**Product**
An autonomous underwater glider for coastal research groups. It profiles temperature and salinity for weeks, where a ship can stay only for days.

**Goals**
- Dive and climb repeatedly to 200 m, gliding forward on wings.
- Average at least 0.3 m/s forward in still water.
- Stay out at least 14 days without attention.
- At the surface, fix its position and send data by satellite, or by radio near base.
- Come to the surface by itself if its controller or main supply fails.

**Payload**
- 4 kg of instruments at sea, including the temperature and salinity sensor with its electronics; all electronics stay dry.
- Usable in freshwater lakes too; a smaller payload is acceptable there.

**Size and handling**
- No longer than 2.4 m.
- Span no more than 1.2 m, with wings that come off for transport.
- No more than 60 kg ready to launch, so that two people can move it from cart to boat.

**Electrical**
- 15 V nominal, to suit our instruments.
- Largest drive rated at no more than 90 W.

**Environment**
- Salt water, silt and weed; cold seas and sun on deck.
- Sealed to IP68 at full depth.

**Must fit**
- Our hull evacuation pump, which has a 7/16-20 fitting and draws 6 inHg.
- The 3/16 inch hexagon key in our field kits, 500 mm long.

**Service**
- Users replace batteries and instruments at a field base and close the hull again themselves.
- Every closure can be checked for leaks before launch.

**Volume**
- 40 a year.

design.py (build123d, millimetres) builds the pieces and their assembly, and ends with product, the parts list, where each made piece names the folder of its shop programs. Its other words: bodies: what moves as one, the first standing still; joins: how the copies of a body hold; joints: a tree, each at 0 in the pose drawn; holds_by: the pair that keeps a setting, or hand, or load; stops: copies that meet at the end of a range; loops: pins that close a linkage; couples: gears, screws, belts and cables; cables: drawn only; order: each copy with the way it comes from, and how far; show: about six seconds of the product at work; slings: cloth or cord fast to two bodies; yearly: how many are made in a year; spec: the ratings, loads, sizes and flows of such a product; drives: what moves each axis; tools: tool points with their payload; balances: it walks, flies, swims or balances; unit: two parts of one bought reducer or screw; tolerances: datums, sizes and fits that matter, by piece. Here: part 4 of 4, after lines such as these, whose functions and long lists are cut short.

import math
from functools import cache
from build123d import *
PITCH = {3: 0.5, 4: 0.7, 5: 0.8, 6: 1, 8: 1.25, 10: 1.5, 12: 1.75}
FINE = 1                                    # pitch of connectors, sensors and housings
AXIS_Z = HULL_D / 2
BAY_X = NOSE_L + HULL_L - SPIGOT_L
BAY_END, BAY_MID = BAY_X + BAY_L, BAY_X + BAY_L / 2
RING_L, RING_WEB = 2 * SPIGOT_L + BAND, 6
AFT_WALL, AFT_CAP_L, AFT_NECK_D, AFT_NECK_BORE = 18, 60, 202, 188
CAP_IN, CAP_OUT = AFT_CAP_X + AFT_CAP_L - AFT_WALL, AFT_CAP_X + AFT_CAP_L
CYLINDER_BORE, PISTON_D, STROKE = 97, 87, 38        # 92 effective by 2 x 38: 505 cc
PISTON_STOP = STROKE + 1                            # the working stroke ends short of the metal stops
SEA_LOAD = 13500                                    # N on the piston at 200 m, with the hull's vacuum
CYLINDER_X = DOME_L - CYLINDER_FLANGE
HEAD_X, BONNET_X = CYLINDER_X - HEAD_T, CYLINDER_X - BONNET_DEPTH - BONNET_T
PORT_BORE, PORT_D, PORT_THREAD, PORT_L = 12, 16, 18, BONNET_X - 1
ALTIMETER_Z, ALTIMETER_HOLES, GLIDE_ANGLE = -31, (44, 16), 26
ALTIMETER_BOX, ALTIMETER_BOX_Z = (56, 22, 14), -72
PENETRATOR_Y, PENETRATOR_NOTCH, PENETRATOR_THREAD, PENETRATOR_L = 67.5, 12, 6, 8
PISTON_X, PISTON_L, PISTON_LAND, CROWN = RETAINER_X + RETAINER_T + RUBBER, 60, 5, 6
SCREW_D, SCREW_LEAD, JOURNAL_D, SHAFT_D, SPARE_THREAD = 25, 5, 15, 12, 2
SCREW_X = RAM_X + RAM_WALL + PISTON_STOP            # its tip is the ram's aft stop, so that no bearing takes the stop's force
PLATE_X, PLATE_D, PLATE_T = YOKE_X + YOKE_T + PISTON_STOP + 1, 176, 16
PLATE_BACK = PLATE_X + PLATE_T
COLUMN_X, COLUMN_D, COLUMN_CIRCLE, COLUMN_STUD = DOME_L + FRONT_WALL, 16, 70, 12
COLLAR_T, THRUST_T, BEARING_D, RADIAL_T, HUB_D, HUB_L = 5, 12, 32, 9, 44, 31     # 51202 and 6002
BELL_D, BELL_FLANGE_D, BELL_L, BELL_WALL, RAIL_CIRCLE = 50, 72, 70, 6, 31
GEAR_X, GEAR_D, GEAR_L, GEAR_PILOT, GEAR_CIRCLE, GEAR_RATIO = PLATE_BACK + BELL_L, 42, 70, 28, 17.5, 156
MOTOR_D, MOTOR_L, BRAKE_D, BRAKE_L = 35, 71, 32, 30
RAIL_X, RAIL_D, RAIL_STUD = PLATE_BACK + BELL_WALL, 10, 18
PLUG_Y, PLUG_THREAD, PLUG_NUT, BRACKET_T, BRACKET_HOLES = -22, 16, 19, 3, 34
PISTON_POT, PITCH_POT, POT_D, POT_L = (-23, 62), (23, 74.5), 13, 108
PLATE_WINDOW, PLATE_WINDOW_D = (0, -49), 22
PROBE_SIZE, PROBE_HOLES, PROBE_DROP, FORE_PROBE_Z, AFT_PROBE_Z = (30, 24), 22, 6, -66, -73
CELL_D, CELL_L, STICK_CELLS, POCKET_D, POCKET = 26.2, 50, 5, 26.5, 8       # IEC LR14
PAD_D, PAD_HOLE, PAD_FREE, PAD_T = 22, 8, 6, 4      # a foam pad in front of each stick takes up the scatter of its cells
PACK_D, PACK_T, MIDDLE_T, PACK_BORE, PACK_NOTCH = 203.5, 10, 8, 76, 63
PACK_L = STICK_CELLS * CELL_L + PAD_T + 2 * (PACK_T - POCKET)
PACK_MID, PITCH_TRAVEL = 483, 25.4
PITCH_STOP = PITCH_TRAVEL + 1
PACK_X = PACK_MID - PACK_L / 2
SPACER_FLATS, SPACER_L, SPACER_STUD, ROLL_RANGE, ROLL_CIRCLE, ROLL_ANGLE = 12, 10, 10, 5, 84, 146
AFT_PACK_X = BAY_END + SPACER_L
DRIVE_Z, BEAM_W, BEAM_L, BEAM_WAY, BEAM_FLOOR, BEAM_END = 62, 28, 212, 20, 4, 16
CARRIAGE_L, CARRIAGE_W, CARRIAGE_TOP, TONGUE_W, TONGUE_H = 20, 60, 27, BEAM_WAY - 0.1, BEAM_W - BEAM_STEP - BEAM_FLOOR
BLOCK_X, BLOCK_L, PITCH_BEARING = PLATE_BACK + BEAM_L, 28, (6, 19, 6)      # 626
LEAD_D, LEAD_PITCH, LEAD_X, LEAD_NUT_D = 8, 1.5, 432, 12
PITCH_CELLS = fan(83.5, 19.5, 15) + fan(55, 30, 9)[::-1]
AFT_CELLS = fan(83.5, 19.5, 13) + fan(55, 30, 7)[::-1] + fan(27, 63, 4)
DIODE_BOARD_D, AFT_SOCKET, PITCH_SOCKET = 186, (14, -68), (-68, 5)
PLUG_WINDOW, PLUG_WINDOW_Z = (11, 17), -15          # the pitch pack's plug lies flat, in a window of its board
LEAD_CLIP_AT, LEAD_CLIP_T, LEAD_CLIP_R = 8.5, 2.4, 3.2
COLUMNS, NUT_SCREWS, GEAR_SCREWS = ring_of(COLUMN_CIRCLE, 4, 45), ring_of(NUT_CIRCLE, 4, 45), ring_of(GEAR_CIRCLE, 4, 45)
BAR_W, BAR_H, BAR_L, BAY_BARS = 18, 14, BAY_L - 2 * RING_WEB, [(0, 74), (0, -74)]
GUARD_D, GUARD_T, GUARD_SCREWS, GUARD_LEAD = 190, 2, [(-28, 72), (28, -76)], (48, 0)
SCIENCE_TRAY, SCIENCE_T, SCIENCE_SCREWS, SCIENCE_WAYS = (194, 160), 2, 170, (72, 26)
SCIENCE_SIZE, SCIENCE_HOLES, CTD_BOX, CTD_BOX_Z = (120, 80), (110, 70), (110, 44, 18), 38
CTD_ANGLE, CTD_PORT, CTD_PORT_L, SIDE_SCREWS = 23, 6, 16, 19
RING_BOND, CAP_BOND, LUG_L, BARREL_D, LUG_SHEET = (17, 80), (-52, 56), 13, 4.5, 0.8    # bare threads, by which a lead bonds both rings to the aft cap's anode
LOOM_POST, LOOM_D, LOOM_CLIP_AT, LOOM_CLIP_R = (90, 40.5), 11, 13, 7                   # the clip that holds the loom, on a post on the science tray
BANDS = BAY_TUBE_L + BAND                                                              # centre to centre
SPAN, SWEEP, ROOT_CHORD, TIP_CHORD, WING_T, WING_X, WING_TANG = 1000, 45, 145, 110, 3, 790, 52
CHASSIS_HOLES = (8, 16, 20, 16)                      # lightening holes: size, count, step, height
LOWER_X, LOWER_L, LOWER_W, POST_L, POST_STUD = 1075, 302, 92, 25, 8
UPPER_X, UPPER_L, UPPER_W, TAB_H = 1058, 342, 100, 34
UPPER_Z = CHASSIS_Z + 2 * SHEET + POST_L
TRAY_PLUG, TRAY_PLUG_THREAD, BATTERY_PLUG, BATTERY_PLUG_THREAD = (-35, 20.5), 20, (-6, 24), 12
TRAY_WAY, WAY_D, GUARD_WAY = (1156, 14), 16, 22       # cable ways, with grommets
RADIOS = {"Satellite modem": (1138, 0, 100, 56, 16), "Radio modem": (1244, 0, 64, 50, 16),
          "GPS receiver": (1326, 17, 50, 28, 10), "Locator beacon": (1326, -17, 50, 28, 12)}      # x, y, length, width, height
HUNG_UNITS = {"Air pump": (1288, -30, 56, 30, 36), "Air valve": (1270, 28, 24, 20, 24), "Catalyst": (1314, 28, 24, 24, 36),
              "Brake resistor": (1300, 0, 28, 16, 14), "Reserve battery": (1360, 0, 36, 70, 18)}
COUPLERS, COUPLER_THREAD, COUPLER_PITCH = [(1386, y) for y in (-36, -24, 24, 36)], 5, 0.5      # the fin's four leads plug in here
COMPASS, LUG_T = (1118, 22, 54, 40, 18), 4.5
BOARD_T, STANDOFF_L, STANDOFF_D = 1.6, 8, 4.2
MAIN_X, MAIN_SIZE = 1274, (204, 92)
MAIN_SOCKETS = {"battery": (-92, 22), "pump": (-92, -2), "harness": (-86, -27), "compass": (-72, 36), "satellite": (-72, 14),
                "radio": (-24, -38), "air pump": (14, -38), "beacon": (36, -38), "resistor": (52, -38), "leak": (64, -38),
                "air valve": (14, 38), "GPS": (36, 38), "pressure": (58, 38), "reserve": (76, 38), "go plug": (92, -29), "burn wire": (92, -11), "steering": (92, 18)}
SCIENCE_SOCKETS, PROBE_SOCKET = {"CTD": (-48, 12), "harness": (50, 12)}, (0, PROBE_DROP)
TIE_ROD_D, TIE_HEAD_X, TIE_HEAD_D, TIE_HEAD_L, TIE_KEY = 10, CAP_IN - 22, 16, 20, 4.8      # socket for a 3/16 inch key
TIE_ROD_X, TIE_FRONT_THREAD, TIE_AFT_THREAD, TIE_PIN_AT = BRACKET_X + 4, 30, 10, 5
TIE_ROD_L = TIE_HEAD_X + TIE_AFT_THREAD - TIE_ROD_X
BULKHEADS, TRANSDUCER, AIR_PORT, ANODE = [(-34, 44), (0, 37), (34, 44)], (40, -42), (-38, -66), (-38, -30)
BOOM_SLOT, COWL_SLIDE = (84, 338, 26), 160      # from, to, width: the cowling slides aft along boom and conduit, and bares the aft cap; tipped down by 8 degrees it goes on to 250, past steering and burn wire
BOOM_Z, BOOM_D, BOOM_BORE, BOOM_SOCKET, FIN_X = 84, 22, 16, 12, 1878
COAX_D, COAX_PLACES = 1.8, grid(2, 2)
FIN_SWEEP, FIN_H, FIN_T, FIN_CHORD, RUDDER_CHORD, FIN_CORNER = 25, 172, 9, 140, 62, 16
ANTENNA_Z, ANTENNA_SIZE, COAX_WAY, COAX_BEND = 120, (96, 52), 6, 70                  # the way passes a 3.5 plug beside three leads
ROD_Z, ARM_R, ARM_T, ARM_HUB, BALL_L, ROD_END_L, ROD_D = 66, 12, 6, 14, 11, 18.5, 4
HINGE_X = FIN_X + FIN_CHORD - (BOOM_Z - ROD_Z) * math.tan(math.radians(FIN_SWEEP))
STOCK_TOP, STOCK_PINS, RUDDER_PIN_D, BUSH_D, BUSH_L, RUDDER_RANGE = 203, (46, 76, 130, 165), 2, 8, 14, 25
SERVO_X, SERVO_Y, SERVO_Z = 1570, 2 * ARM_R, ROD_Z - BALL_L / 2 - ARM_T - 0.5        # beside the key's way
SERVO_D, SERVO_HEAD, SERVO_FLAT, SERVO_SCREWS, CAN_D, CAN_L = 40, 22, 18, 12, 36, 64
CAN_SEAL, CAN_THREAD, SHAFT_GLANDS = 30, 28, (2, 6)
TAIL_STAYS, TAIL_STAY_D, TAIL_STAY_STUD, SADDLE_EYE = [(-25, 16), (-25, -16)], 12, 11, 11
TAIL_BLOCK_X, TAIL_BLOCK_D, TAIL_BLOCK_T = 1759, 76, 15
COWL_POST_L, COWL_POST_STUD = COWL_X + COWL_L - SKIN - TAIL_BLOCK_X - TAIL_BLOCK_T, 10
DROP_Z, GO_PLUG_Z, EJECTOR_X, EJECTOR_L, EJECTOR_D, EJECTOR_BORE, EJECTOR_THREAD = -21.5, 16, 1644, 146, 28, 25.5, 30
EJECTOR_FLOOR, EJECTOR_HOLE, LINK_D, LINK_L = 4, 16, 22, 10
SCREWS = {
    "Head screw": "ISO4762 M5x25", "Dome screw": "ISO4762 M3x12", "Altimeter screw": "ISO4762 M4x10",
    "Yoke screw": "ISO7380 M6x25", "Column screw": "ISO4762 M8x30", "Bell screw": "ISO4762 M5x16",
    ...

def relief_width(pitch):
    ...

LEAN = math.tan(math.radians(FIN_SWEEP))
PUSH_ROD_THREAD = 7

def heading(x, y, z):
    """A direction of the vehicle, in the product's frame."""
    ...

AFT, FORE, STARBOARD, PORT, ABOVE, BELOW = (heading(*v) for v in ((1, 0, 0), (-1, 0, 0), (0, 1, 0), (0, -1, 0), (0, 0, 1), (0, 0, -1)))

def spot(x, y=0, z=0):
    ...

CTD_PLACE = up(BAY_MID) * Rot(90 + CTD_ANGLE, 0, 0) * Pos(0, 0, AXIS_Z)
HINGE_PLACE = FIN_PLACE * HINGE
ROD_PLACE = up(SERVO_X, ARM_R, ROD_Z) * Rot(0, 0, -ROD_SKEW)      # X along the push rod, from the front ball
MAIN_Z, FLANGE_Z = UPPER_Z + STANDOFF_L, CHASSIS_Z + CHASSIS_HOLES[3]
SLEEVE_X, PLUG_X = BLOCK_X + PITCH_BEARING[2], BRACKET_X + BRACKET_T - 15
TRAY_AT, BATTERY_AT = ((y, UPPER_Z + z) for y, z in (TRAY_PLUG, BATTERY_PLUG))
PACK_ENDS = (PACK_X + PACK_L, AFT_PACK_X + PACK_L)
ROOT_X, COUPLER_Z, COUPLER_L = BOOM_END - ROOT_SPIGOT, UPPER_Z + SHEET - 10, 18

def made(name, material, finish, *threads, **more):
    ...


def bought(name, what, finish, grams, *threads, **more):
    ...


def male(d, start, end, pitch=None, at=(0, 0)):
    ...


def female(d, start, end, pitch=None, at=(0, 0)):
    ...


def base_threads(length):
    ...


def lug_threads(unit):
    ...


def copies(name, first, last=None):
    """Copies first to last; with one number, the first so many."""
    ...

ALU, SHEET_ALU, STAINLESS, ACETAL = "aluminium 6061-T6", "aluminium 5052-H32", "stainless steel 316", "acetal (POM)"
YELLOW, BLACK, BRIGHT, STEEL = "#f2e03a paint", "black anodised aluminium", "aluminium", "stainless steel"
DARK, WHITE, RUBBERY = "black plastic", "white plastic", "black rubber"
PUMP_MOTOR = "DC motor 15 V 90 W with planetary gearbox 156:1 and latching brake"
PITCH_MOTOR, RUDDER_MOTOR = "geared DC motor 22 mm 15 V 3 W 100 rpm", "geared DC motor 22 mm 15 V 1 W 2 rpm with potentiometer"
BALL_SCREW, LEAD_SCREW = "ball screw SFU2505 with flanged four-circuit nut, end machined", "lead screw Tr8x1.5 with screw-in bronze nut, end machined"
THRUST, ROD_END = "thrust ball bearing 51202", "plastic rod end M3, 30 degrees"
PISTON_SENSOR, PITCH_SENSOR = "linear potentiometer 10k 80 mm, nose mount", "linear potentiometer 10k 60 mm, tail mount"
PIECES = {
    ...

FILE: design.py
    **made("Front block", ACETAL, WHITE),
    **made("Aft block", ALU, BRIGHT),
    **made("Tie rod", STAINLESS, STEEL, male(TIE_ROD_D, 0, TIE_FRONT_THREAD), male(TIE_ROD_D, TIE_ROD_L - TIE_AFT_THREAD - 3, TIE_ROD_L)),
    **made("Tie rod head", STAINLESS, STEEL, female(TIE_ROD_D, 0, TIE_AFT_THREAD + 0.5)),
    **made("Main board", "FR4", "green plastic"),
    **made("Science board", "FR4", "green plastic"),
    **made("Pitch diode board", "FR4", "green plastic"),
    **made("Aft diode board", "FR4", "green plastic"),
    **made("Leak probe", "FR4", "green plastic"),
    **made("Cowling", "HDPE", YELLOW.replace("paint", "plastic")),
    **made("Boom", STAINLESS, STEEL),
    **made("Boom flange", STAINLESS, STEEL),
    **made("Fin root", STAINLESS, STEEL),
    **made("Fin", "PA12", YELLOW),
    **made("Rudder", "PA12", YELLOW),
    **made("Rudder shoe", "PA12", DARK),
    **made("Rudder bush", ACETAL, WHITE),
    **made("Rudder collar", STAINLESS, STEEL),
    **made("Rudder stock", STAINLESS, STEEL),
    **made("Steering arm", STAINLESS, STEEL),
    **made("Push rod", STAINLESS, STEEL),
    **made("Conduit", STAINLESS, STEEL),
    **made("Steering head", ALU, BLACK, male(CAN_THREAD, SERVO_HEAD + 9, SERVO_HEAD + 16, FINE)),
    **made("Steering can", ALU, BLACK, female(CAN_THREAD, 8, 17, FINE)),
    **made("Steering saddle", ALU, BLACK),
    **made("Tail stay", ALU, BLACK, male(8, 0, TAIL_STAY_STUD - relief_width(PITCH[8]))),
    **made("Tail block", ACETAL, DARK, female(EJECTOR_THREAD, 0, TAIL_BLOCK_T, FINE, (0, DROP_Z))),
    **made("Ejection tube", ACETAL, DARK, male(EJECTOR_THREAD, TAIL_BLOCK_X - EJECTOR_X, TAIL_BLOCK_X - EJECTOR_X + TAIL_BLOCK_T - 2, FINE)),
    **made("Drop weight", STAINLESS, STEEL),
    **made("Ejection spring", STAINLESS, STEEL),
    **{name: {"bought": size, "finish": STEEL, "material": STAINLESS} for name, size in SCREWS.items()},
    "Wing screw": {"bought": SCREWS["Wing screw"], "finish": DARK, "material": "PA6"},
    **{name: {"bought": size, "finish": RUBBERY, "material": "rubber NBR"} for name, size in (
        ("Hull seal", "ORING 195x3.55"), ("Cylinder seal", "ORING 112x2.5"), ("Plug seal", "ORING 8.9x1.9"), ("Boom seal", "ORING 19.5x1.5"),
        ("CTD seal", "ORING 4.5x1"), ("Fin seal", "ORING 12x2.5"), ("Shaft seal", "ORING 4.8x1.5"), ("Can seal", "ORING 27.5x1.5"))},
    **{name: {"bought": size, "finish": STEEL} for name, size in (
        ("Pump bearing inner", "BEARING 6002"), ("Pump bearing outer", "BEARING 6002"), ("Pitch bearing inner", "BEARING 626"), ("Pitch bearing outer", "BEARING 626"),
        ("Stay stud", "ROD M4x30"), ("Roll washer", "ISO7089 M6"), ("Tail block washer", "ISO7089 M6"), ("Standoff", "STANDOFF M3x8"), ("Rudder pin", "ISO2338 2x8"), ("Stop pin", "ISO2338 3x12"), ("Tie rod pin", "ISO2338 3x14"),
        ("Coupling pin", "ISO2338 2x12"), ("Weight clip", "DIN6799 7"), ("Tray nut", "ISO4032 M4"))},
    **bought("Rolling diaphragm", "rolling diaphragm 97 x 87 with two beads, fabric-reinforced nitrile", RUBBERY, 48, material="rubber NBR"),
    **bought("Ball screw", BALL_SCREW, STEEL, 540, male(JOURNAL_D, PLATE_X + HUB_L - SCREW_X, PLATE_X + HUB_L + 6 - SCREW_X, FINE)),
    **bought("Ball nut", BALL_SCREW, STEEL, 400),
    **bought("Thrust shaft washer", THRUST, STEEL, 29), **bought("Thrust housing washer", THRUST, STEEL, 17),
    **bought("Guide bush", "polymer plain bearing sleeve 16 x 18 x 12", "grey plastic", 1, material=ACETAL),
    **bought("Lock nut", "bearing lock nut KM2 M15x1", STEEL, 10, female(JOURNAL_D, 0, 5, FINE)),
    **bought("Pump gearhead", PUMP_MOTOR, STEEL, 260, *[female(4, 0, 8, at=p) for p in GEAR_SCREWS]), **bought("Gearhead output", PUMP_MOTOR, STEEL, 200),
    **bought("Pump motor", PUMP_MOTOR, "black paint", 240), **bought("Pump rotor", PUMP_MOTOR, "copper", 100), **bought("Pump brake", PUMP_MOTOR, STEEL, 70),
    **bought("Lead screw", LEAD_SCREW, STEEL, 33), **bought("Lead nut", LEAD_SCREW, "bronze", 11, male(LEAD_NUT_D, 0, CARRIAGE_L, FINE)),
    **bought("Pitch motor", PITCH_MOTOR, STEEL, 110), **bought("Pitch motor shaft", PITCH_MOTOR, STEEL, 5),
    **bought("Steering motor", RUDDER_MOTOR, STEEL, 85, male(12, 0, 8, FINE)), **bought("Steering motor shaft", RUDDER_MOTOR, STEEL, 7),
    **bought("Piston pot", PISTON_SENSOR, "blue plastic", 30, male(8, 0, 10, FINE)), **bought("Piston pot rod", PISTON_SENSOR, STEEL, 9, male(4, 0, 10)),
    **bought("Pitch pot", PITCH_SENSOR, "blue plastic", 30, male(8, 0, 10, FINE)), **bought("Pitch pot rod", PITCH_SENSOR, STEEL, 9, male(4, 80, 90)),
    **bought("Rod end", ROD_END, DARK, 1, {"male": False, "d": 3, "pitch": PITCH[3], "from": [ROD_END_L, 0, 0], "to": [ROD_END_L - PUSH_ROD_THREAD - 1, 0, 0]}),
    **bought("Rod end ball", ROD_END, WHITE, 0.4),
    **bought("Cell stick", "stick of 5 alkaline C cells LR14, 7.5 V, 248 to 251 long with its welded tabs", "#b87333 plastic", 350),
    **bought("Cell pad", "foam washer 22 x 8 x 6, soft", RUBBERY, 0.3, material="foam"),
    **bought("Lead clip", "nylon P-clip for a 4 mm cable, M4", WHITE, 0.5, material="PA6"),
    **bought("Loom clip", "nylon P-clip for an 11 mm bundle, M4", WHITE, 1.2, material="PA6"),
    **bought("Bond lug", "tinned crimp ring terminal M4", "tin", 1, material="copper"),
    **bought("Reserve battery", "lithium primary pack of 4 CR123A, 12 V 1.5 Ah, with its own protection", DARK, 85, *lug_threads("Reserve battery")),
    **bought("Brake resistor", "aluminium-housed resistor 8.2 ohm 25 W", "gold", 14, *lug_threads("Brake resistor")),
    **bought("Altimeter module", "echo sounder module 170 kHz with transmitter and receiver, 15 V 0.5 W, analogue output", "grey plastic", 30, *base_threads(ALTIMETER_BOX[0])),
    **bought("Altimeter", "altimeter transducer 170 kHz, potted", DARK, 70),
    **bought("CTD", "flow-through CTD sensor, 200 m", "titanium", 430),
    **bought("CTD electronics", "CTD interface module 15 V 0.2 W", "grey plastic", 120, *base_threads(CTD_BOX[0] - 20)),
    **bought("Satellite modem", "satellite modem 5 V 4 W", BRIGHT, 170, *base_threads(RADIOS["Satellite modem"][2])),
    **bought("Radio modem", "radio modem 900 MHz 15 V 1 W", BRIGHT, 70, *base_threads(RADIOS["Radio modem"][2])),
    **bought("GPS receiver", "GPS receiver 5 V 0.4 W", BRIGHT, 20, *base_threads(RADIOS["GPS receiver"][2])),
    **bought("Locator beacon", "satellite locator beacon 401 MHz 15 V 1 W", BRIGHT, 30, *base_threads(RADIOS["Locator beacon"][2])),
    **bought("Attitude sensor", "compass and tilt module 5 V 0.1 W", DARK, 45, *base_threads(COMPASS[2])),
    **bought("Antenna", "combined GPS, satellite and 900 MHz blade antenna, with four leads and MMCX plugs", "green plastic", 22),
    **bought("Lead potting", "marine epoxy potting compound", DARK, 3, material="resin"),
    **bought("Antenna coupler", "MMCX bulkhead coupler M5x0.5, mated", "gold", 2, male(COUPLER_THREAD, 4, 10, COUPLER_PITCH)),
    **bought("Antenna coupler nut", "jam nut M5x0.5", "brass", 0.4, female(COUPLER_THREAD, 0, 2.5, COUPLER_PITCH)),
    **bought("Air pump", "diaphragm air pump 15 V 3 W", DARK, 90, *lug_threads("Air pump")),
    **bought("Air valve", "latching 3/2 solenoid valve 15 V 2 W, venting into the hull", STEEL, 40, *lug_threads("Air valve")),
    **bought("Catalyst", "hydrogen recombiner cartridge", "grey plastic", 25, *lug_threads("Catalyst")),
    **bought("Air fitting", "bulkhead hose barb M10x1 with seal", STEEL, 18, male(10, 10, AFT_WALL + 10, FINE)),
    **bought("Air bladder", "welded urethane air bladder 1.4 l", RUBBERY, 90, material="TPU"),
    **bought("Hose clamp", "stepless ear clamp 9 mm, stainless steel 316", STEEL, 1.5, material=STAINLESS),
    **bought("Pressure transducer", "pressure transducer 25 bar M10x1 with face seal, 5 V", STEEL, 70, male(10, 0, 14, FINE)),
    **bought("Vacuum sensor", "absolute pressure sensor 0.3 to 1.1 bar, 3.3 V, for soldering to a board", STEEL, 0.3),
    **bought("Anode", "zinc anode 19 x 25, M5 stud", "zinc", 50, male(5, 0, 10), material="zinc"),
    # filled in the ballast tank, until the vehicle hangs level in sea water with piston and pitch battery centred; at 4.7 g/ml a bottle takes 235 g of shot
    **bought("Fore ballast bottle", "soft bottle 50 ml with a bead, and its stainless steel shot", WHITE, 205, material="HDPE"),
    **bought("Aft ballast bottle", "soft bottle 50 ml with a bead, and its stainless steel shot", WHITE, 65, material="HDPE"),
    **bought("Penetrator", "potted underwater cable penetrator M6 with face seal", STEEL, 8, male(PENETRATOR_THREAD, 0, PENETRATOR_L)),
    **bought("Bulkhead connector", "underwater bulkhead connector M12x1 with seal, mated", RUBBERY, 35, male(12, 6, AFT_WALL + 6, FINE), material=STAINLESS),
    **bought("Pump connector", "28-pin circular connector, keyed, mated", DARK, 25, male(PLUG_THREAD, 0, 15, FINE)),
    **bought("Tray connector", "63-pin circular connector, keyed, mated", DARK, 40, male(TRAY_PLUG_THREAD, 0, 12, FINE)),
    **bought("Battery connector", "2-pin circular connector 15 A, keyed, mated", DARK, 15, male(BATTERY_PLUG_THREAD, 0, 12, FINE)),
    **bought("Pump connector nut", "jam nut M16x1", "brass", 4, female(PLUG_THREAD, 0, 4, FINE)),
    **bought("Tray connector nut", "jam nut M20x1", "brass", 6, female(TRAY_PLUG_THREAD, 0, 4, FINE)),
    **bought("Battery connector nut", "jam nut M12x1", "brass", 3, female(BATTERY_PLUG_THREAD, 0, 4, FINE)),
    **{name: {"bought": f"rubber grommet for a {hole} mm hole in 2 mm sheet", "finish": RUBBERY, "material": "rubber NBR", "grams": 1}
       for name, hole in (("Guard grommet", GUARD_WAY), ("Tray grommet", WAY_D), ("Chassis grommet", CHASSIS_HOLES[0]))},
    **bought("Screw key", "parallel key DIN 6885 A 4x4x16", STEEL, 2),
    **bought("Power socket", "underwater connector M12x1, male", DARK, 25, male(12, 0, TAIL_BLOCK_T + 3, FINE)),
    **bought("Go plug", "underwater shorting plug with a grip, green", "#14a064 plastic", 12, material="rubber CR"),
    **bought("Burn wire", "burn wire release link 15 V 1 A: a split collar, bound by the wire, with its cathode", "#c8b48c plastic", 5),
    **bought("Tray post", "hexagon spacer M4 x 25, male-female", "brass", 8, male(4, -POST_STUD, 0), female(4, POST_L, POST_L - 9)),
    **bought("Cowling post", "hexagon spacer M5 x 20, male-female", STEEL, 8, male(5, -COWL_POST_STUD, 0), female(5, COWL_POST_L, COWL_POST_L - 9), material=STAINLESS),
}

HINGE_UP, HINGE_DOWN, HINGE_BACK = (list(v) for v in (Plane(HINGE_PLACE).z_dir, -Plane(HINGE_PLACE).z_dir, Plane(HINGE_PLACE).x_dir))
ROD_AFT, CTD_OUT = list(Plane(ROD_PLACE).x_dir), list(Plane(CTD_PLACE).z_dir)


def put(names, way=None, travel=40):
    """A step of assembly: one name or several; a name without a number is its first copy."""
    names = [n if n[0] == "@" or n[-1].isdigit() else n + "-1" for n in ([names] if isinstance(names, str) else names)]
    return {"put": names, **({"from": way, "travel": travel} if way else {})}


def group(name, *steps):
    return {"group": name, "steps": list(steps)}


ORDER = [
    # pump and pitch drive, on the forward cap
    put("Forward cap"), put("Penetrator-1", FORE), put("Leak probe-1", AFT, 140), put(copies("Board screw", 2), AFT, 140),
    group("cylinder", put("Cylinder"), put("Cylinder seal", AFT, 120)), put("@cylinder", FORE, 130),
    group("piston", put("Piston"), put("Ram", AFT, 50), put("Rolling diaphragm", FORE, 70), put("Retainer", FORE, 50)), put("@piston", FORE, 180),
    put("Cylinder head", FORE), put(copies("Head screw", 8), FORE), put("Port tube", FORE),
    put(copies("Column", 4), AFT, 160), put(["Ball screw", "Ball nut"], AFT, 130),
    group("yoke", put("Guide yoke"), put(copies("Guide bush", 2), AFT)), put("@yoke", AFT, 120), put(copies("Yoke screw", 4), AFT, 130),
    put("Thrust collar", AFT, 70), put(["Thrust shaft washer", "Thrust housing washer"], AFT, 70),
    group("pitch drive", put("Pitch beam"),
          group("carriage", put("Pitch carriage"), put(["Lead screw", "Lead nut"], AFT, 60), put("Nut lock screw", ABOVE)), put("@carriage", ABOVE),
          put("Carriage keeper", BELOW), put(copies("Keeper screw", 2), BELOW),
          group("bearing block", put("Pitch bearing block"), put(["Pitch bearing inner", "Pitch bearing outer"], FORE)), put("@bearing block", AFT),
          put("Pitch coupling", AFT), put("Coupling pin", ABOVE), put(["Pitch motor", "Pitch motor shaft"], AFT),
          put(copies("Pitch motor screw", 4), AFT, 110), put("Small set screw-1", ABOVE)),
    group("bearing plate", put("Bearing plate"), put(["Pitch pot", "Pitch pot rod"], AFT), put(["Piston pot", "Piston pot rod"], AFT, 80), put("@pitch drive", AFT, 170), put(copies("Beam screw", 2), FORE),
          put(copies("Bottle holder", 2), FORE), put(copies("Holder screw", 2), FORE), put(copies("Fore ballast bottle", 2), FORE),
          put("Altimeter module", FORE), put(copies("Altimeter module screw", 2), AFT)),
    put("@bearing plate", AFT, 160), put(copies("Column screw", 4), AFT),
    put(["Pump bearing inner", "Pump bearing outer"], AFT, 60), put("Lock nut", AFT), put("Screw key", STARBOARD, 10),
    put("Pump coupling", AFT), put("Coupling set screw", PORT),
    group("pump motor", put(["Pump gearhead", "Gearhead output", "Pump motor", "Pump rotor", "Pump brake"]), put("Motor bell", FORE), put(copies("Gearhead screw", 4), FORE, 80)),
    put("@pump motor", AFT, 80), put(copies("Bell screw", 2), AFT), put(copies("Frame rail", 2), AFT),
    put("Tie rod plate", AFT), put(copies("Tie plate screw", 2), AFT),
    group("pump plug", put("Connector bracket"), put("Pump connector", AFT), put("Pump connector nut", FORE)), put("@pump plug", AFT), put(copies("Bracket screw", 2), AFT),
    put("Altimeter", FORE), put(copies("Altimeter screw", 4), FORE), put("Nose dome", FORE, 90), put(copies("Dome screw", 4), FORE),
    # fore hull and pitch battery
    put("Hull seal-1", AFT, 450), put("Hull tube-1", AFT, 460),
    group("pitch pack", put("Pitch middle plate"), put(copies("Stay stud", 4), AFT), put(copies("Short stay", 4), FORE), put(copies("Short stay", 5, 8), AFT),
          put("Pitch end plate-1", FORE), put(copies("Stay screw", 4), FORE), put(copies("Cell pad", 24), AFT, 260), put(copies("Cell stick", 24), AFT, 260),
          put("Pitch end plate-2", AFT), put("Pitch diode board", AFT), put("Lead clip", AFT), put(copies("Stay screw", 5, 8), AFT)),
    put("@pitch pack", AFT, 350), put(copies("Pack screw", 2), AFT, 220),
    # science bay
    group("bay", put("Front ring"), put("Bond lug-1", AFT), put("Bond screw-1", AFT), put(copies("Bay bar", 2), AFT), put(copies("Bar screw", 2), FORE), put("Guide tube", AFT),
          group("science tray", put("Science tray"), put(copies("Standoff", 4) + copies("Tray grommet", 2), PORT), put("CTD electronics", PORT), put(copies("Module screw", 2), STARBOARD),
                put("Science board", STARBOARD), put(copies("Board screw", 3, 6), STARBOARD),
                put("Tray post-7", PORT), put("Tray nut-7", STARBOARD), put("Loom clip", PORT), put("Tray screw-11", PORT)),
          put("@science tray", STARBOARD), put(copies("Tray screw", 4), STARBOARD), put(copies("Weight bar", 4), AFT, 300), put(copies("Weight screw", 4), FORE),
          put("Hull seal-2", FORE), put("Hull seal-3", AFT, 270), put("Bay tube", AFT, 280),
          group("aft ring", put("Aft ring"), put("Hull seal-4", FORE), put("Hull seal-5", AFT), put("Rod funnel", AFT), put(copies("Pack spacer", 4), AFT),
                put(copies("Weight bar", 5, 7), FORE, 60), put(copies("Weight screw", 5, 7), AFT)),
          put("@aft ring", AFT, 170), put(copies("Bay bolt", 2), AFT), put("Bond lug-2", AFT), put("Bond screw-2", AFT),
          put("Guard plate", FORE), put(copies("Guard screw", 2) + ["Guard grommet"], FORE),
          group("CTD", put("CTD"), put(copies("CTD seal", 2), [-v for v in CTD_OUT], 12)), put("@CTD", CTD_OUT), put(copies("CTD screw", 4), CTD_OUT)),
    put("@bay", AFT),
    # aft battery, with its lead plugged in; it lies on the cart until the aft hull is under it
    group("aft pack", put("Aft pack front plate"), put(copies("Long stay", 4), AFT), put(copies("Stay screw", 9, 12), FORE),
          put(copies("Cell pad", 25, 48), AFT, 260), put(copies("Cell stick", 25, 48), AFT, 260), put("Aft pack rear plate", AFT), put("Aft diode board", AFT), put(copies("Stay screw", 13, 16), AFT)),
    put("@aft pack", AFT), put(copies("Roll washer", 2), AFT), put(copies("Roll screw", 2), AFT),
    # chassis and boom, on the aft cap
    group("chassis", put("Chassis"), put(copies("Chassis grommet", 2), PORT), put("Chassis grommet-3", STARBOARD),
          put("Front block", BELOW), put(copies("Front block screw", 4), ABOVE),
          put(list(HUNG_UNITS), BELOW), put(copies("Module screw", 11, 20), ABOVE),
          group("lower tray", put("Lower tray"), put(list(RADIOS), ABOVE), put(copies("Module screw", 3, 10), BELOW)),
          put("@lower tray", ABOVE), put(copies("Tray post", 6), ABOVE), put(copies("Tray nut", 6), BELOW),
          group("upper tray", put("Upper tray"), put(copies("Standoff", 5, 10) + ["Tray grommet-3"], BELOW), put("Attitude sensor", ABOVE), put(copies("Module screw", 21, 22), BELOW),
                put(["Tray connector", "Battery connector"], FORE), put(["Tray connector nut", "Battery connector nut"], AFT, 14),
                put(copies("Antenna coupler", 4), ABOVE), put(copies("Antenna coupler nut", 4), BELOW)),
          put("@upper tray", ABOVE), put(copies("Tray screw", 5, 10), ABOVE), group("main board", put("Main board"), put("Vacuum sensor", ABOVE)), put("@main board", ABOVE), put(copies("Board screw", 9, 14), ABOVE)),
    group("aft end", put("Aft cap"), put("Hull seal-6", FORE), put("Pressure transducer", FORE), put("Leak probe-2", FORE), put(copies("Board screw", 7, 8), FORE),
          put("Bond lug-3", FORE), put("Bond screw-3", FORE),
          put(copies("Bottle holder", 3, 4), FORE), put(copies("Holder screw", 3, 4), FORE), put(copies("Aft ballast bottle", 2), FORE),
          group("tie rod", put("Tie rod"), put("Tie rod head", AFT), put("Tie rod pin", PORT), put("Aft block", FORE, 800)),
          put("@tie rod", FORE), put(copies("Chassis bolt", 2), FORE, 70), put("@chassis", FORE, 450), put(copies("Aft block screw", 2), ABOVE, 110),
          put(copies("Bulkhead connector", 3) + ["Air fitting", "Anode"], AFT),
          group("boom", put("Boom"), put("Boom flange", FORE), put("Boom seal", FORE)), put("@boom", AFT), put(copies("Boom screw", 3), AFT),
          # inside the cowling
          put(copies("Tail stay", 2), AFT), group("bladder", put("Air bladder"), put("Hose clamp", FORE)), put("@bladder", AFT, 320),
          group("servo", put("Steering head"), put(copies("Shaft seal", 2), ABOVE), put("Can seal", BELOW), put(copies("Stop pin", 2), ABOVE),
                put(["Steering motor", "Steering motor shaft"], BELOW, 60), put("Steering can", BELOW, 70), put("Penetrator-2", BELOW),
                put("Steering arm-1", ABOVE), put("Small set screw-2", STARBOARD), put(["Rod end-1", "Rod end ball-1"], ABOVE), put("Rod end screw-1", ABOVE),
                put("Steering saddle", AFT), put(copies("Saddle screw", 2), AFT), put(copies("Saddle set screw", 2), PORT)),
          put("@servo", AFT, 340),
          group("release", put("Tail block"),
                group("weight", put("Ejection tube"), put("Ejection spring", AFT, 155), put("Drop weight", AFT, 170), put("Burn wire", FORE), put("Weight clip", PORT)),
                put("@weight", AFT, 160), put("Power socket", AFT)),
          put("@release", AFT, 140), put(copies("Tail block washer", 2), AFT), put(copies("Tail block screw", 2), AFT),
          put(copies("Cowling post", 2), AFT), put("Cowling", AFT, 460),
          # fin, rudder and linkage; the fin's leads are fed through the boom and plugged into their couplers while the chassis lies open
          put("Push rod", ROD_AFT, 430), put("Conduit", ROD_AFT, 430),
          group("fin", put("Fin"), put("Antenna", AFT, 140),
                group("fin root", put("Fin root"), {**put("Lead potting"), "in_place": "poured"}, put(copies("Fin seal", 2), FORE)), put("@fin root", FORE, 60)),
          put("@fin", AFT, 60), put("Fin screw-1", STARBOARD), put("Fin screw-2", PORT), put(["Rod end-2", "Rod end ball-2"], ROD_AFT),
          put("Rudder", HINGE_BACK), group("shoe", put("Rudder shoe"), put("Rudder bush", HINGE_DOWN)), put("@shoe", AFT, 110),
          put("Steering arm-2", STARBOARD), put("Rod end screw-2", HINGE_DOWN), put("Rudder collar", STARBOARD),
          put("Rudder stock", HINGE_DOWN, 220), put(copies("Rudder pin", 4), STARBOARD), put("Small set screw-3", STARBOARD),
          put("Hull tube-2", FORE, 800)),
    # The aft hull goes on with the aft end. It stops 140 short of the bay, where the tie rod is already in its guide tube: the two plugs are mated through that gap,
    # and the loom's loop is laid by hand as it closes. A long key from the tail draws the hull shut; the cowling is slid back for the vacuum and its plug.
    put("@aft end", AFT, 850), group("vacuum plug", put("Vacuum plug"), put("Plug seal", FORE)),
    {**put("@vacuum plug"), "path": [heading(60, 0, 0), heading(0, 70, 120)], "aside": {"Cowling-1": heading(COWL_SLIDE, 0, 0)}}, put(copies("Cowling screw", 2), AFT),
    # wings, and last the green plug
    put("Wing rail", PORT), put(copies("Rail screw", 4), PORT), put("Starboard wing rail", STARBOARD), put(copies("Rail screw", 5, 8), STARBOARD),
    put("Wing-1", PORT), put("Wing-2", STARBOARD), put(copies("Wing screw", 4), ABOVE), put("Go plug", AFT),
]


def cable(d, finish, *corners, moving=None, carried=1, on="hull"):
    """Straight runs between corners (x, y, z), with bends of 3.3 diameters unless a fourth number gives the radius.

    moving: the body that carries its start, and so many of its first bends.
    """
    points = [Vector(c[:3]) for c in corners]
    ways = [(b - a).normalized() for a, b in zip(points, points[1:])]
    through = [(points[0], ways[0])]
    for at, corner, come, go in zip(points[1:], corners[1:], ways, ways[1:]):
        reach = (corner[3] if corner[3:] else 3.3 * d) * math.tan(math.radians(come.get_angle(go)) / 2)
        through += [(at - come * reach, come), (at + go * reach, go)]
    through.append((points[-1], ways[-1]))
    through = [step for step, after in zip(through, through[1:] + [None]) if not after or (after[0] - step[0]).length > 0.7 or step is through[0]]
    return {"d": d, "finish": finish, "through": [[moving if moving and k <= 2 * carried else on, spot(*p), heading(*way)] for k, (p, way) in enumerate(through)]}


def beside(corners, y, z):
    """The corners of a strand that keeps its place in a bundle; the bundle starts along x, with the strand at y and z from its middle."""
    points = [Vector(c[:3]) for c in corners]
    ways = [(b - a).normalized() for a, b in zip(points, points[1:])]
    off = Vector(0, y, z)
    strand = [tuple(points[0] + off)]
    for at, come, go in zip(points[1:], ways, ways[1:]):
        angle, inward = come.get_angle(go), off.dot((go - come * go.dot(come)).normalized())
        strand.append((*(at + off - come * inward * math.tan(math.radians(angle) / 2)), LOOM_BEND - inward))
        off = off.rotate(Axis((0, 0, 0), come.cross(go)), angle)
    return strand + [tuple(points[-1] + off)]


def into(socket, height):
    """Down into a socket of the main board."""
    x, y = MAIN_SOCKETS[socket]
    return (MAIN_X + x, y, MAIN_Z + BOARD_T + height), (MAIN_X + x, y, MAIN_Z + BOARD_T)

def up_the_side(socket, d, z):
    """From a height beside the chassis, up and over into a socket at the main board's edge."""
    x, y = MAIN_SOCKETS[socket]
    side, height = y + math.copysign(6.6 * d + 1 if d > 2.5 else 21, y), 3.3 * d + 1
    return (MAIN_X + x, side, z), (MAIN_X + x, side, MAIN_Z + BOARD_T + height), *into(socket, height)


def pump_plug(y, z):
    """Into a contact of the pump's connector, from the front."""
    return (PLUG_X - 14, PLUG_Y + y, z), (PLUG_X, PLUG_Y + y, z)


def battery_plug(x, off):
    """A turn at x, and straight into the plug; both packs' leads are crimped into it."""
    return [(at, BATTERY_AT[0] + off, BATTERY_AT[1] - off) for at in (x, PLUGS_X)]


def science_socket(name):
    x, y = SCIENCE_SOCKETS[name]
    return (BAY_MID + x, BAR_W / 2 + STANDOFF_L + BOARD_T, -y), (BAY_MID + x, 32, -y)


def coax(coupler, y, z, *start):
    """From a radio to its coupler, and the fin's lead from there through the boom and up the fin; y and z are its place in the bundle."""
    bend, rise = FIN_X + COAX_BEND - z * math.tan(math.radians(45 - FIN_SWEEP / 2)), ANTENNA_Z - ANTENNA_SIZE[1] / 2 - z
    at, high = COUPLERS[coupler], BOOM_Z + z
    return [cable(COAX_D, TAN, *start, (*at, start[-1][2]), (*at, COUPLER_Z)),
            cable(COAX_D, TAN, (*at, COUPLER_Z + COUPLER_L), (*at, high), (CAP_IN - 20, y, high, 15), (bend, y, high, 25 - z), (bend + rise * LEAN, y, high + rise))]


def pack_wires(body, x, cells):
    """In front a link joins the two sticks of each string; aft each stick's tab goes into the diode board."""
    sunk, wires = PACK_T - POCKET, []
    for plus, minus in zip(cells[::2], cells[1::2]):
        wires.append(cable(1.2, BLUE, (x + sunk + PAD_T, *plus), (x - 3.2, *plus), (x - 3.2, *minus), (x + sunk + PAD_T, *minus), on=body))
        wires += [cable(1.2, finish, (x + PACK_L - sunk, *p), (x + PACK_L, *p), on=body) for p, finish in ((plus, RED), (minus, DARK))]
    return wires


RED, GREY, BLUE, TAN, CLEAR_HOSE = "red plastic", "grey plastic", "blue plastic", "#c8b48c plastic", "clear"
WET_X, MOTOR_END = CAP_OUT + 24, GEAR_X + GEAR_L + MOTOR_L
GREEN, PLUGS_X = "green plastic", UPPER_X - 20
# The loom is the harness, with the pitch pack's lead, the science lead and the bonding lead beside it in a spiral wrap, which is not drawn
# From its clip it passes ring and pack, and makes one loop across the hull in front of the chassis. The loop gives the 140 by which the aft joint opens.
LOOM_X, LOOM_Y, LOOM_Z = BAY_MID + LOOM_POST[0], BAR_W / 2 - POST_L - LOOM_CLIP_R - 0.1, LOOM_POST[1] - LOOM_CLIP_AT + 2
LOOM_BEND, LOOP_X, LOOP_SIDES = 22, 1001, (-33, 50)
LOOM = [(LOOM_X, LOOM_Y, LOOM_Z), (925, LOOM_Y, LOOM_Z), (950, LOOP_SIDES[0], LOOM_Z), (LOOP_X, LOOP_SIDES[0], LOOM_Z), (LOOP_X + 5, LOOP_SIDES[1], LOOM_Z),
        (LOOP_X + 8, LOOP_SIDES[1], TRAY_AT[1]), (LOOP_X + 13, *TRAY_AT), (PLUGS_X, *TRAY_AT)]
HARNESS, PITCH_LEAD, SCIENCE_LEAD, BOND_LEAD = (beside(LOOM, *at) for at in ((0, 0), (0, -5.5), (3.2, -3.9), (4.2, -1.6)))
WAY_X, BARREL_AT = BAY_MID + SCIENCE_WAYS[0], BARREL_D / 2 + 0.1
BOND_Y, BOND_Z = -RING_BOND[0], RING_BOND[1] - LUG_L
CAN_END = SERVO_Z - SERVO_HEAD - CAN_L
LEAD_PLANE, AFT_PLUG_X = PACK_ENDS[0] + BOARD_T + LEAD_CLIP_R + 0.1, PACK_ENDS[1] + BOARD_T + 17      # the packs' leads, where they leave their plugs
CTD_STEM = [(BAY_MID - BANDS / 2, -r * math.cos(math.radians(CTD_ANGLE)), -r * math.sin(math.radians(CTD_ANGLE))) for r in (AXIS_Z - 16, 72)]

# Supply rails
#   15 V, 12 A peak: 24 strings of ten C cells, each through a diode of its pack's board, which has a 10 A fuse. Both packs meet in the battery plug,
#       and on the main board pass a 15 A fuse and the main switch, a P-MOSFET that the go plug turns on (the stop plug leaves it off, which cuts every drive).
#       Behind the switch the pump has a 10 A fuse, and all the rest a 4 A fuse.
#   5 V, 2 A: step-down converter on the main board, for controller, sensors, GPS and satellite modem. 3.3 V for the memory card and the vacuum sensor.
#   Release, 12 to 15 V, 1 A: from the packs through a fuse of its own ahead of the main fuse, or from the reserve battery; the go plug arms it.
# Loads, their drivers on the main board, and their cables
#   pump motor, 5.9 A at 200 m H-bridge of four MOSFETs, interlocked and off in reset; a shunt, its amplifier and a comparator cut it at 8.2 A; pump lead, harness, three contacts a pole in both connectors
#   brake resistor, 2 A        MOSFET that a comparator turns on above 17 V, when the sea drives the piston in; own lead
#   pump brake, 0.5 A pulses   H-bridge DRV8871; harness, pump connector
#   pitch motor, 0.6 A peak    H-bridge DRV8871; harness, pump connector
#   steering motor and its potentiometer, 0.2 A peak    H-bridge DRV8871, analogue input and a resettable fuse; starboard bulkhead connector
#   piston and pitch potentiometers, fore leak probe    analogue inputs; harness, pump connector
#   altimeter module, 0.03 A   high-side switch and analogue input; harness, pump connector; own lead to the transducer
#   air pump, 0.2 A            MOSFET with diode; own lead
#   air valve, 0.15 A pulses   H-bridge DRV8871; own lead
#   burn wire, 1 A             P-MOSFET on the release rail, fired by the controller, or by a timer chip when the controller has been silent
#                              for four minutes, which also wakes the locator beacon; middle bulkhead connector
#   go plug, 0.2 mA            gates of the main switch and the release's; port bulkhead connector, socket in the tail block
#   pressure transducer, aft leak probe    analogue inputs; own leads
#   vacuum sensor              on the main board itself; it shows the air pressure in the hull
#   radios, GPS, attitude sensor, science board with CTD    a high-side switch and a serial port each; own leads; four coaxial leads, by couplers, to the fin
#   bonding lead               from the aft cap, and so its anode, through the tray connector to both bay rings; it is joined to no supply
CABLES = [
    # pump section; along the pump they are tied to the frame, inside the bore of the pitch pack's plates
    cable(3, RUBBERY, (BONNET_X - 20.5, 17, ALTIMETER_Z + 1), (BONNET_X - 20.5, 36, ALTIMETER_Z + 1), (HEAD_X - 11, PENETRATOR_Y, 0),
          (118, PENETRATOR_Y, 0), (150, 76, -35), (175, 60, -64), (200, 40, -76), (250, 12, ALTIMETER_BOX_Z), (PLATE_X - ALTIMETER_BOX[2], 12, ALTIMETER_BOX_Z)),
    cable(3, RUBBERY, (PLATE_X - ALTIMETER_BOX[2], 4, ALTIMETER_BOX_Z + 3), (PLATE_X - 25, 4, ALTIMETER_BOX_Z + 3), (PLATE_X - 25, 3, PLATE_WINDOW[1]), (PLATE_X + 2, 3, PLATE_WINDOW[1]),
          (PLATE_BACK + 5, 4, -41), (PLATE_BACK + 14, 11, -32.5), (PLATE_BACK + 45, 20, -23), (565, 20, -23), *pump_plug(4.5, 0)),
    cable(4, RED, (MOTOR_END - 8, -MOTOR_D / 2, 0), (MOTOR_END - 8, -32, 0), (570, -32, 0), *pump_plug(-4.5, 0)),
    cable(2.5, BLUE, (MOTOR_END + BRAKE_L, 0, -4), (570, 0, -4), *pump_plug(2, -4.5)),
    cable(3, RED, (BLOCK_X + BLOCK_L + 54, -5.5, DRIVE_Z - 9.5), (BLOCK_X + BLOCK_L + 54, -RAIL_D / 2 - 1.6, RAIL_CIRCLE), (582, -RAIL_D / 2 - 1.6, RAIL_CIRCLE),
          (582, PLUG_Y, 5), (PLUG_X, PLUG_Y, 5)),
    cable(2.5, GREY, (PLATE_BACK + POT_L - 6, PISTON_POT[0], PISTON_POT[1] - POT_D / 2), (PLATE_BACK + POT_L - 6, PISTON_POT[0], 18), (570, -27, 14), *pump_plug(-4, 4.5)),
    cable(2.5, GREY, (345, PITCH_POT[0], PITCH_POT[1] - POT_D / 2), (345, PITCH_POT[0], 46), (420, 18, 25), (565, 17, 22), *pump_plug(4, 4)),
    cable(2, BLUE, (COLUMN_X + BOARD_T, 0, FORE_PROBE_Z), (215, 0, FORE_PROBE_Z), (255, -4, PLATE_WINDOW[1]), (PLATE_X + 2, -4, PLATE_WINDOW[1]),
          (PLATE_BACK + 5, -4, -41), (PLATE_BACK + 14, -11, -32.5), (PLATE_BACK + 45, -20, -23), (570, -20, -23), *pump_plug(-2, -5)),
    # through the science bay; the harness hangs in a bow, which gives the 100 by which the fore joint opens
    cable(7, "black plastic", (PLUG_X + 36, PLUG_Y, 0), (740, PLUG_Y, 0), (775, -45, -78), (835, -45, -78), (872, LOOM_Y, LOOM_Z), *HARNESS[1:]),
    # the pitch pack's lead lies flat on its board as far as the clip; the free arc behind it follows the pack
    cable(4, RED, (LEAD_PLANE, PITCH_SOCKET[0], PLUG_WINDOW_Z - PLUG_WINDOW[1] / 2), (LEAD_PLANE, PITCH_SOCKET[0], -39.2), (LEAD_PLANE, -43.6, -65.4),
          (632, 15, -90, 60), (BAY_X - 17, 82, -44, 30), (BAY_X - 17, 82, 0, 20), (BAY_X - 17, *GUARD_LEAD), (800, *GUARD_LEAD),
          (WAY_X - 2.5, GUARD_LEAD[0], PITCH_LEAD[0][2]), (WAY_X - 2.5, *PITCH_LEAD[0][1:]), *PITCH_LEAD[1:-2], *battery_plug(LOOP_X + 13, -2), moving="pitch pack", carried=2),
    cable(3, RUBBERY, *CTD_STEM, (705, -62, 10), (735, -20, 38), (750, 0, 52), (BAY_MID - CTD_BOX[0] / 2, 0, 52)),
    cable(3, GREY, *science_socket("CTD"), (BAY_MID - SCIENCE_WAYS[0], 32, SCIENCE_WAYS[1]), (BAY_MID - SCIENCE_WAYS[0], -3, SCIENCE_WAYS[1]), (BAY_MID - CTD_BOX[0] / 2, -3, SCIENCE_WAYS[1])),
    cable(3, GREY, *science_socket("harness"), (WAY_X + 3, 32, SCIENCE_LEAD[0][2]), (WAY_X + 3, *SCIENCE_LEAD[0][1:]), *SCIENCE_LEAD[1:]),
    # bonding lead: front ring to aft ring, on in the loom, and from the tray connector to the aft cap
    cable(2, GREEN, (BAY_X + RING_WEB + BARREL_AT, BOND_Y, BOND_Z), (BAY_X + RING_WEB + BARREL_AT, BOND_Y, 58), (915, BOND_Y, 58), (945, BOND_Y + 1, 50),
          (BAY_END + BARREL_AT, BOND_Y + 1, 50), (BAY_END + BARREL_AT, BOND_Y + 1, BOND_Z)),
    cable(2, GREEN, (BAY_END + BARREL_AT, BOND_Y - 1, BOND_Z), (BAY_END + BARREL_AT, BOND_Y - 1, 52), (BAY_END + BARREL_AT, *BOND_LEAD[2][1:3]), *BOND_LEAD[3:]),
    cable(2, GREEN, (UPPER_X + 12, TRAY_AT[0] - 4, TRAY_AT[1] + 5), (1090, TRAY_AT[0] - 4, TRAY_AT[1] + 5), (1130, CAP_BOND[0], 76),
          (CAP_IN - BARREL_AT, CAP_BOND[0], 76), (CAP_IN - BARREL_AT, CAP_BOND[0], CAP_BOND[1] + LUG_L)),
    # on the chassis
    cable(4, RED, (UPPER_X + 12, *BATTERY_AT), (1100, *BATTERY_AT), (1160, MAIN_SOCKETS["battery"][1], BATTERY_AT[1]), *into("battery", BATTERY_AT[1] - MAIN_Z - BOARD_T)),
    cable(4, RED, (UPPER_X + 12, TRAY_AT[0] + 5, TRAY_AT[1] + 5), (1110, TRAY_AT[0] + 5, TRAY_AT[1] + 5), *into("pump", 14.4)),
    cable(5, GREY, (UPPER_X + 12, TRAY_AT[0], TRAY_AT[1] - 2), (1090, TRAY_AT[0], TRAY_AT[1] - 2), *into("harness", 19)),
    # the aft pack's lead is drawn forward again as the hull closes
    cable(4, RED, (AFT_PLUG_X, *AFT_SOCKET), (AFT_PLUG_X + 14, *AFT_SOCKET), (AFT_PLUG_X + 14, 82, -30), (AFT_PLUG_X + 14, 58, 73), (PLUGS_X - 14, 58, 73),
          *battery_plug(PLUGS_X - 14, 2), moving="aft pack"),
    cable(2.5, GREY, (COMPASS[0] + COMPASS[2] / 2, MAIN_SOCKETS["compass"][1], UPPER_Z + 18.5), *into("compass", 9)),
    cable(3, GREY, (*TRAY_WAY, FLANGE_Z + 4), (*TRAY_WAY, MAIN_Z + 13), *into("satellite", 11.4)),
    cable(2.5, GREY, (MAIN_X + MAIN_SOCKETS["radio"][0], -25, FLANGE_Z), *up_the_side("radio", 2.5, FLANGE_Z)),
    cable(2.5, GREY, (MAIN_X + MAIN_SOCKETS["beacon"][0], -31, FLANGE_Z - 4), *up_the_side("beacon", 2.5, FLANGE_Z + 1)),
    cable(2.5, GREY, (MAIN_X + MAIN_SOCKETS["GPS"][0], 31, FLANGE_Z - 4), *up_the_side("GPS", 2.5, FLANGE_Z + 1)),
    cable(2.5, BLUE, (HUNG_UNITS["Air pump"][0], -45, 6), *up_the_side("air pump", 2.5, 6)),
    cable(2.5, BLUE, (HUNG_UNITS["Air valve"][0], 38, 12), *up_the_side("air valve", 2.5, 12)),
    cable(2.5, RED, (HUNG_UNITS["Brake resistor"][0] + 14, 0, 14), (MAIN_X + MAIN_SOCKETS["resistor"][0], 0, 14), *up_the_side("resistor", 2.5, 14)),
    cable(2.5, RED, (MAIN_X + MAIN_SOCKETS["reserve"][0], 35, 14), *up_the_side("reserve", 2.5, 14)),
    cable(2.5, GREY, (CAP_IN - 42, *TRANSDUCER), (MAIN_X + MAIN_SOCKETS["pressure"][0], *TRANSDUCER), *up_the_side("pressure", 2.5, -20)),
    cable(2, BLUE, (CAP_IN - BOARD_T, 0, AFT_PROBE_Z), (MAIN_X + MAIN_SOCKETS["leak"][0], 0, AFT_PROBE_Z), *up_the_side("leak", 2, -45)),
    cable(5, CLEAR_HOSE, (HUNG_UNITS["Air valve"][0] + 2, -15, 12), (HUNG_UNITS["Air valve"][0] + 2, 18, 12)),
    cable(5, CLEAR_HOSE, (*HUNG_UNITS["Air valve"][:2], 0), (*HUNG_UNITS["Air valve"][:2], -40), (1375, *AIR_PORT), (CAP_IN - 10, *AIR_PORT)),
    *coax(0, -1, 1, (1188, -4, FLANGE_Z), (1196, -4, FLANGE_Z), (1208, -4, 49), (1290, -4, 49), (1352, -3, 49), (1368, -8, 38)),
    *coax(3, 1, 1, (1276, 4, FLANGE_Z + 1), (1352, 4, FLANGE_Z + 1), (1368, 12, 38)), *coax(2, 1, -1, (1351, 24, 34)), *coax(1, -1, -1, (1351, -24, 34)),
    # through the aft cap; outside it they keep clear of the key's way
    cable(4, RED, (CAP_IN - 6, *BULKHEADS[0]), (CAP_IN - 20, *BULKHEADS[0]), (CAP_IN - 20, -30, 77), *into("go plug", 14.4)),
    cable(3, BLUE, (CAP_IN - 6, *BULKHEADS[1]), (CAP_IN - 17, *BULKHEADS[1]), (CAP_IN - 17, -12, 74), *into("burn wire", 11.4)),
    cable(4, GREY, (CAP_IN - 6, *BULKHEADS[2]), (CAP_IN - 20, *BULKHEADS[2]), (CAP_IN - 20, 18, 77), *into("steering", 14.4)),
    cable(5, RUBBERY, (WET_X, *BULKHEADS[0]), (1640, *BULKHEADS[0]), (1725, 0, GO_PLUG_Z), (TAIL_BLOCK_X - 3, 0, GO_PLUG_Z)),
    cable(3, RUBBERY, (WET_X, *BULKHEADS[1]), (WET_X + 14, *BULKHEADS[1]), (1535, -12, 12), (1550, -12, -44), (1610, 0, -44),
          (EJECTOR_X - LINK_L / 2, 0, -44), (EJECTOR_X - LINK_L / 2, 0, DROP_Z - LINK_D / 2)),
    cable(3.5, RUBBERY, (WET_X, *BULKHEADS[2]), (WET_X + 14, *BULKHEADS[2]), (1512, 40, 0), (1540, 12, CAN_END - 27.6), (SERVO_X, SERVO_Y, CAN_END - 27.6), (SERVO_X, SERVO_Y, CAN_END + 8)),
    # in the packs
    *pack_wires("pitch pack", PACK_X, PITCH_CELLS), *pack_wires("aft pack", AFT_PACK_X, AFT_CELLS),
]

product = {
    "name": "Slocum-type electric coastal glider, 200 m",
    "yearly": 40,
    "pieces": PIECES,
    "bodies": {
        "hull": ["Hull tube-1"],
        "piston": ["Piston-1", "Retainer-1", "Ram-1", "Ball nut-1", "Guide yoke-1", "Piston pot rod-1", *copies("Guide bush", 2), *copies("Yoke screw", 4)],
        "pump screw": ["Ball screw-1", "Thrust collar-1", "Thrust shaft washer-1", "Pump bearing inner-1", "Lock nut-1", "Screw key-1", "Pump coupling-1", "Coupling set screw-1", "Gearhead output-1"],
        "pump rotor": ["Pump rotor-1"],
        "pitch pack": ["Pitch carriage-1", "Lead nut-1", "Nut lock screw-1", "Carriage keeper-1", *copies("Keeper screw", 2), "Pitch pot rod-1",
                       "Pitch middle plate-1", "Pitch diode board-1", "Lead clip-1", *copies("Pitch end plate", 2), *copies("Cell stick", 24), *copies("Cell pad", 24),
                       *copies("Short stay", 8), *copies("Stay stud", 4), *copies("Stay screw", 8), *copies("Pack screw", 2)],
        "pitch screw": ["Lead screw-1", "Pitch bearing inner-1", "Pitch coupling-1", "Coupling pin-1", "Pitch motor shaft-1", "Small set screw-1"],
        "aft pack": ["Aft pack front plate-1", "Aft pack rear plate-1", "Aft diode board-1", *copies("Cell stick", 25, 48), *copies("Cell pad", 25, 48),
                     *copies("Long stay", 4), *copies("Stay screw", 9, 16)],
        "rudder": ["Rudder-1", "Rudder stock-1", "Rudder collar-1", *copies("Rudder pin", 4), "Steering arm-2", "Small set screw-3", "Rod end ball-2", "Rod end screw-2"],
        "servo horn": ["Steering motor shaft-1", "Steering arm-1", "Small set screw-2", "Rod end ball-1", "Rod end screw-1"],
        "push rod": ["Push rod-1", *copies("Rod end", 2)],
    },
    "joins": [
        # every dry thread in metal that turns or shakes gets medium threadlocker; the tie rod's front thread and the vacuum plug get none
        ["Boom-1", "Boom flange-1", "weld"],        # 3 mm TIG fillet all round, on the flange's aft face only
        ["Antenna-1", "Fin-1", "glue"], ["Fin root-1", "Fin-1", "glue"],      # epoxy fills the antenna's pocket and the leads' channel and way, and beds the tang
        ["Lead potting-1", "Fin root-1", "glue"],   # poured round the leads, which are stripped to solid metal there, so that no water wicks along them
        ["Rudder shoe-1", "Fin-1", "glue"], ["Rudder bush-1", "Rudder shoe-1", "press"],
        *[[pin, "Rudder stock-1", "press"] for pin in copies("Rudder pin", 4)], ["Tie rod pin-1", "Tie rod head-1", "press"],
        ["Coupling pin-1", "Pitch coupling-1", "press"], ["Rod funnel-1", "Aft ring-1", "press"],
        ["Air bladder-1", "Air fitting-1", "press"], ["Hose clamp-1", "Air bladder-1", "clamp"],      # the clamp sits behind the barb's ridge
        ["Go plug-1", "Power socket-1", "press"],
        ["Vacuum sensor-1", "Main board-1", "glue"],      # soldered
        ["Cylinder seal-1", "Cylinder-1", "press"],
        *[[bush, "Guide yoke-1", "press"] for bush in copies("Guide bush", 2)],
        *[[pin, "Steering head-1", "press"] for pin in copies("Stop pin", 2)],
        *[[bottle, holder, "snap"] for bottle, holder in zip(copies("Fore ballast bottle", 2) + copies("Aft ballast bottle", 2), copies("Bottle holder", 4))],
        *[[ring, "Science tray-1", "snap"] for ring in copies("Tray grommet", 2)], ["Tray grommet-3", "Upper tray-1", "snap"],
        *[[ring, "Chassis-1", "snap"] for ring in copies("Chassis grommet", 3)], ["Guard grommet-1", "Guard plate-1", "snap"],
        # self-clinching
        *[[standoff, "Science tray-1", "press"] for standoff in copies("Standoff", 4)],
        *[[standoff, "Upper tray-1", "press"] for standoff in copies("Standoff", 5, 10)],
    ],
    "joints": [
        {"name": "piston", "type": "slide", "on": "hull", "moves": "piston", "at": spot(PISTON_X), "axis": AFT, "range": [-PISTON_STOP, PISTON_STOP]},
        {"name": "pump screw", "type": "hinge", "on": "hull", "moves": "pump screw", "at": spot(PLATE_BACK), "axis": AFT},
        {"name": "pump rotor", "type": "hinge", "on": "hull", "moves": "pump rotor", "at": spot(GEAR_X + GEAR_L), "axis": AFT},
        {"name": "pitch", "type": "slide", "on": "hull", "moves": "pitch pack", "at": spot(PACK_MID), "axis": AFT, "range": [-PITCH_STOP, PITCH_STOP]},
        {"name": "pitch screw", "type": "hinge", "on": "hull", "moves": "pitch screw", "at": spot(BLOCK_X, 0, DRIVE_Z), "axis": AFT},
        {"name": "rudder", "type": "hinge", "on": "hull", "moves": "rudder", "at": spot(HINGE_X, 0, ROD_Z), "axis": HINGE_UP, "range": [-RUDDER_RANGE, RUDDER_RANGE]},
        {"name": "servo horn", "type": "hinge", "on": "hull", "moves": "servo horn", "at": spot(SERVO_X, SERVO_Y, SERVO_Z), "axis": ABOVE},
        {"name": "push rod", "type": "ball", "on": "servo horn", "moves": "push rod", "at": spot(SERVO_X, ARM_R, ROD_Z), "axis": ROD_AFT},
        {"name": "roll trim", "type": "hinge", "on": "hull", "moves": "aft pack", "at": spot(AFT_PACK_X), "axis": AFT, "range": [-ROLL_RANGE, ROLL_RANGE],
         "holds_by": ["Roll washer-1", "Aft pack front plate-1"]},      # set by hand, with the hull open
    ],
    "loops": [{"between": ["push rod", "rudder"], "type": "ball", "at": spot(HINGE_X, -ARM_R, ROD_Z)}],
    "couples": [
        {"follows": "pump screw", "drive": "piston", "ratio": -360 / SCREW_LEAD, "between": ["Ball screw-1", "Ball nut-1"], "unit": True},
        {"follows": "pump rotor", "drive": "pump screw", "ratio": GEAR_RATIO, "between": ["Pump rotor-1", "Gearhead output-1"], "unit": True},
        {"follows": "pitch screw", "drive": "pitch", "ratio": -360 / LEAD_PITCH, "between": ["Lead screw-1", "Lead nut-1"], "unit": True},
    ],
    "stops": [
        {"joint": "piston", "at": -PISTON_STOP, "between": ["Retainer-1", "Cylinder head-1"]}, {"joint": "piston", "at": PISTON_STOP, "between": ["Ram-1", "Ball screw-1"]},
        *[{"joint": "pitch", "at": s * PITCH_STOP, "between": ["Pitch carriage-1", "Pitch beam-1"]} for s in (-1, 1)],
        *[{"joint": "roll trim", "at": s * ROLL_RANGE, "between": ["Aft pack front plate-1", "Roll screw-1"]} for s in (-1, 1)],
    ],
    "slings": [["Rolling diaphragm-1", "hull", "piston"]],      # it rolls between cylinder and piston, and is never taut
    "drives": [
        # 19.5 mN m/A through 156:1 at 0.72 and a 5 mm lead at 0.9 give 2.48 kN for each ampere over 0.25. The sea at 200 m, with 3% of friction, takes 5.9 A and 12.3 N m.
        # At its lowest the bridge's limit lets a mean of 7.4 A through: 17.7 kN, which holds to 255 m.
        {"joint": "piston", "by": ["Pump motor-1", "Pump rotor-1"], "rated": 14000, "peak": 17500, "speed": 3.6, "brake": True},
        # 0.2 N m through a 1.5 mm lead at 0.25
        {"joint": "pitch", "by": ["Pitch motor-1", "Pitch motor shaft-1"], "rated": 200, "peak": 400, "speed": 2.5},
        {"joint": "rudder", "by": ["Steering motor-1", "Steering motor shaft-1"], "rated": 0.5, "peak": 0.9, "speed": 10},
    ],
    # The bay's rating. The CTD and its boards are 0.6 kg of it; what is added takes the place of the seven weight bars (3.2 kg) and of shot (0.49 kg).
    "tools": [{"on": "Science tray-1", "at": spot(BAY_MID), "payload_kg": 4}],
    # It displaces 50.8 l, or 52.0 kg of sea water, which is its mass with its cables; the piston adds or takes 259 g. For fresh water three bars come out.
    # Its centre of gravity lies 5 mm under its centre of buoyancy. Ashore it lies in a cradle, and it is launched from its cart.
    "balances": True,
    "cables": CABLES,
    "order": ORDER,      # the hull is closed by turning the tie rod to 1.7 N m through the vacuum port; that turn is no step here
    "show": [
        {"move": {"piston": STROKE, "pitch": -PITCH_TRAVEL}, "seconds": 1.5},                        # heavy and nose down: it dives
        {"move": {"rudder": RUDDER_RANGE}, "seconds": 0.8},
        {"move": {"piston": -STROKE, "pitch": PITCH_TRAVEL, "rudder": -RUDDER_RANGE}, "seconds": 2.2},      # light and nose up: it climbs
        {"move": {"piston": 0, "pitch": 0, "rudder": 0}, "seconds": 1.5},
    ],
    # The stock is slid into its rudder, and the three pin holes are drilled and reamed through both, from the rudder's holes; the two then stay a pair.
    "tolerances": {"together": [["Rudder", "Rudder stock"]]},
    "spec": {"size": [SPAN, 2151, None], "grams": 52000, "volts": 15, "watts": 90, "ip": 68,
             # the sea at 200 m, in the cylinder and on the piston
             "loads": [{"in": "Cylinder-1", "bar": 20}, {"joint": "piston", "newtons": SEA_LOAD}],
             "flows": [{"of": "sea water", "bar": 20, "in": spot(4), "out": spot(CYLINDER_X + 10), "bore": PORT_BORE}]},
}
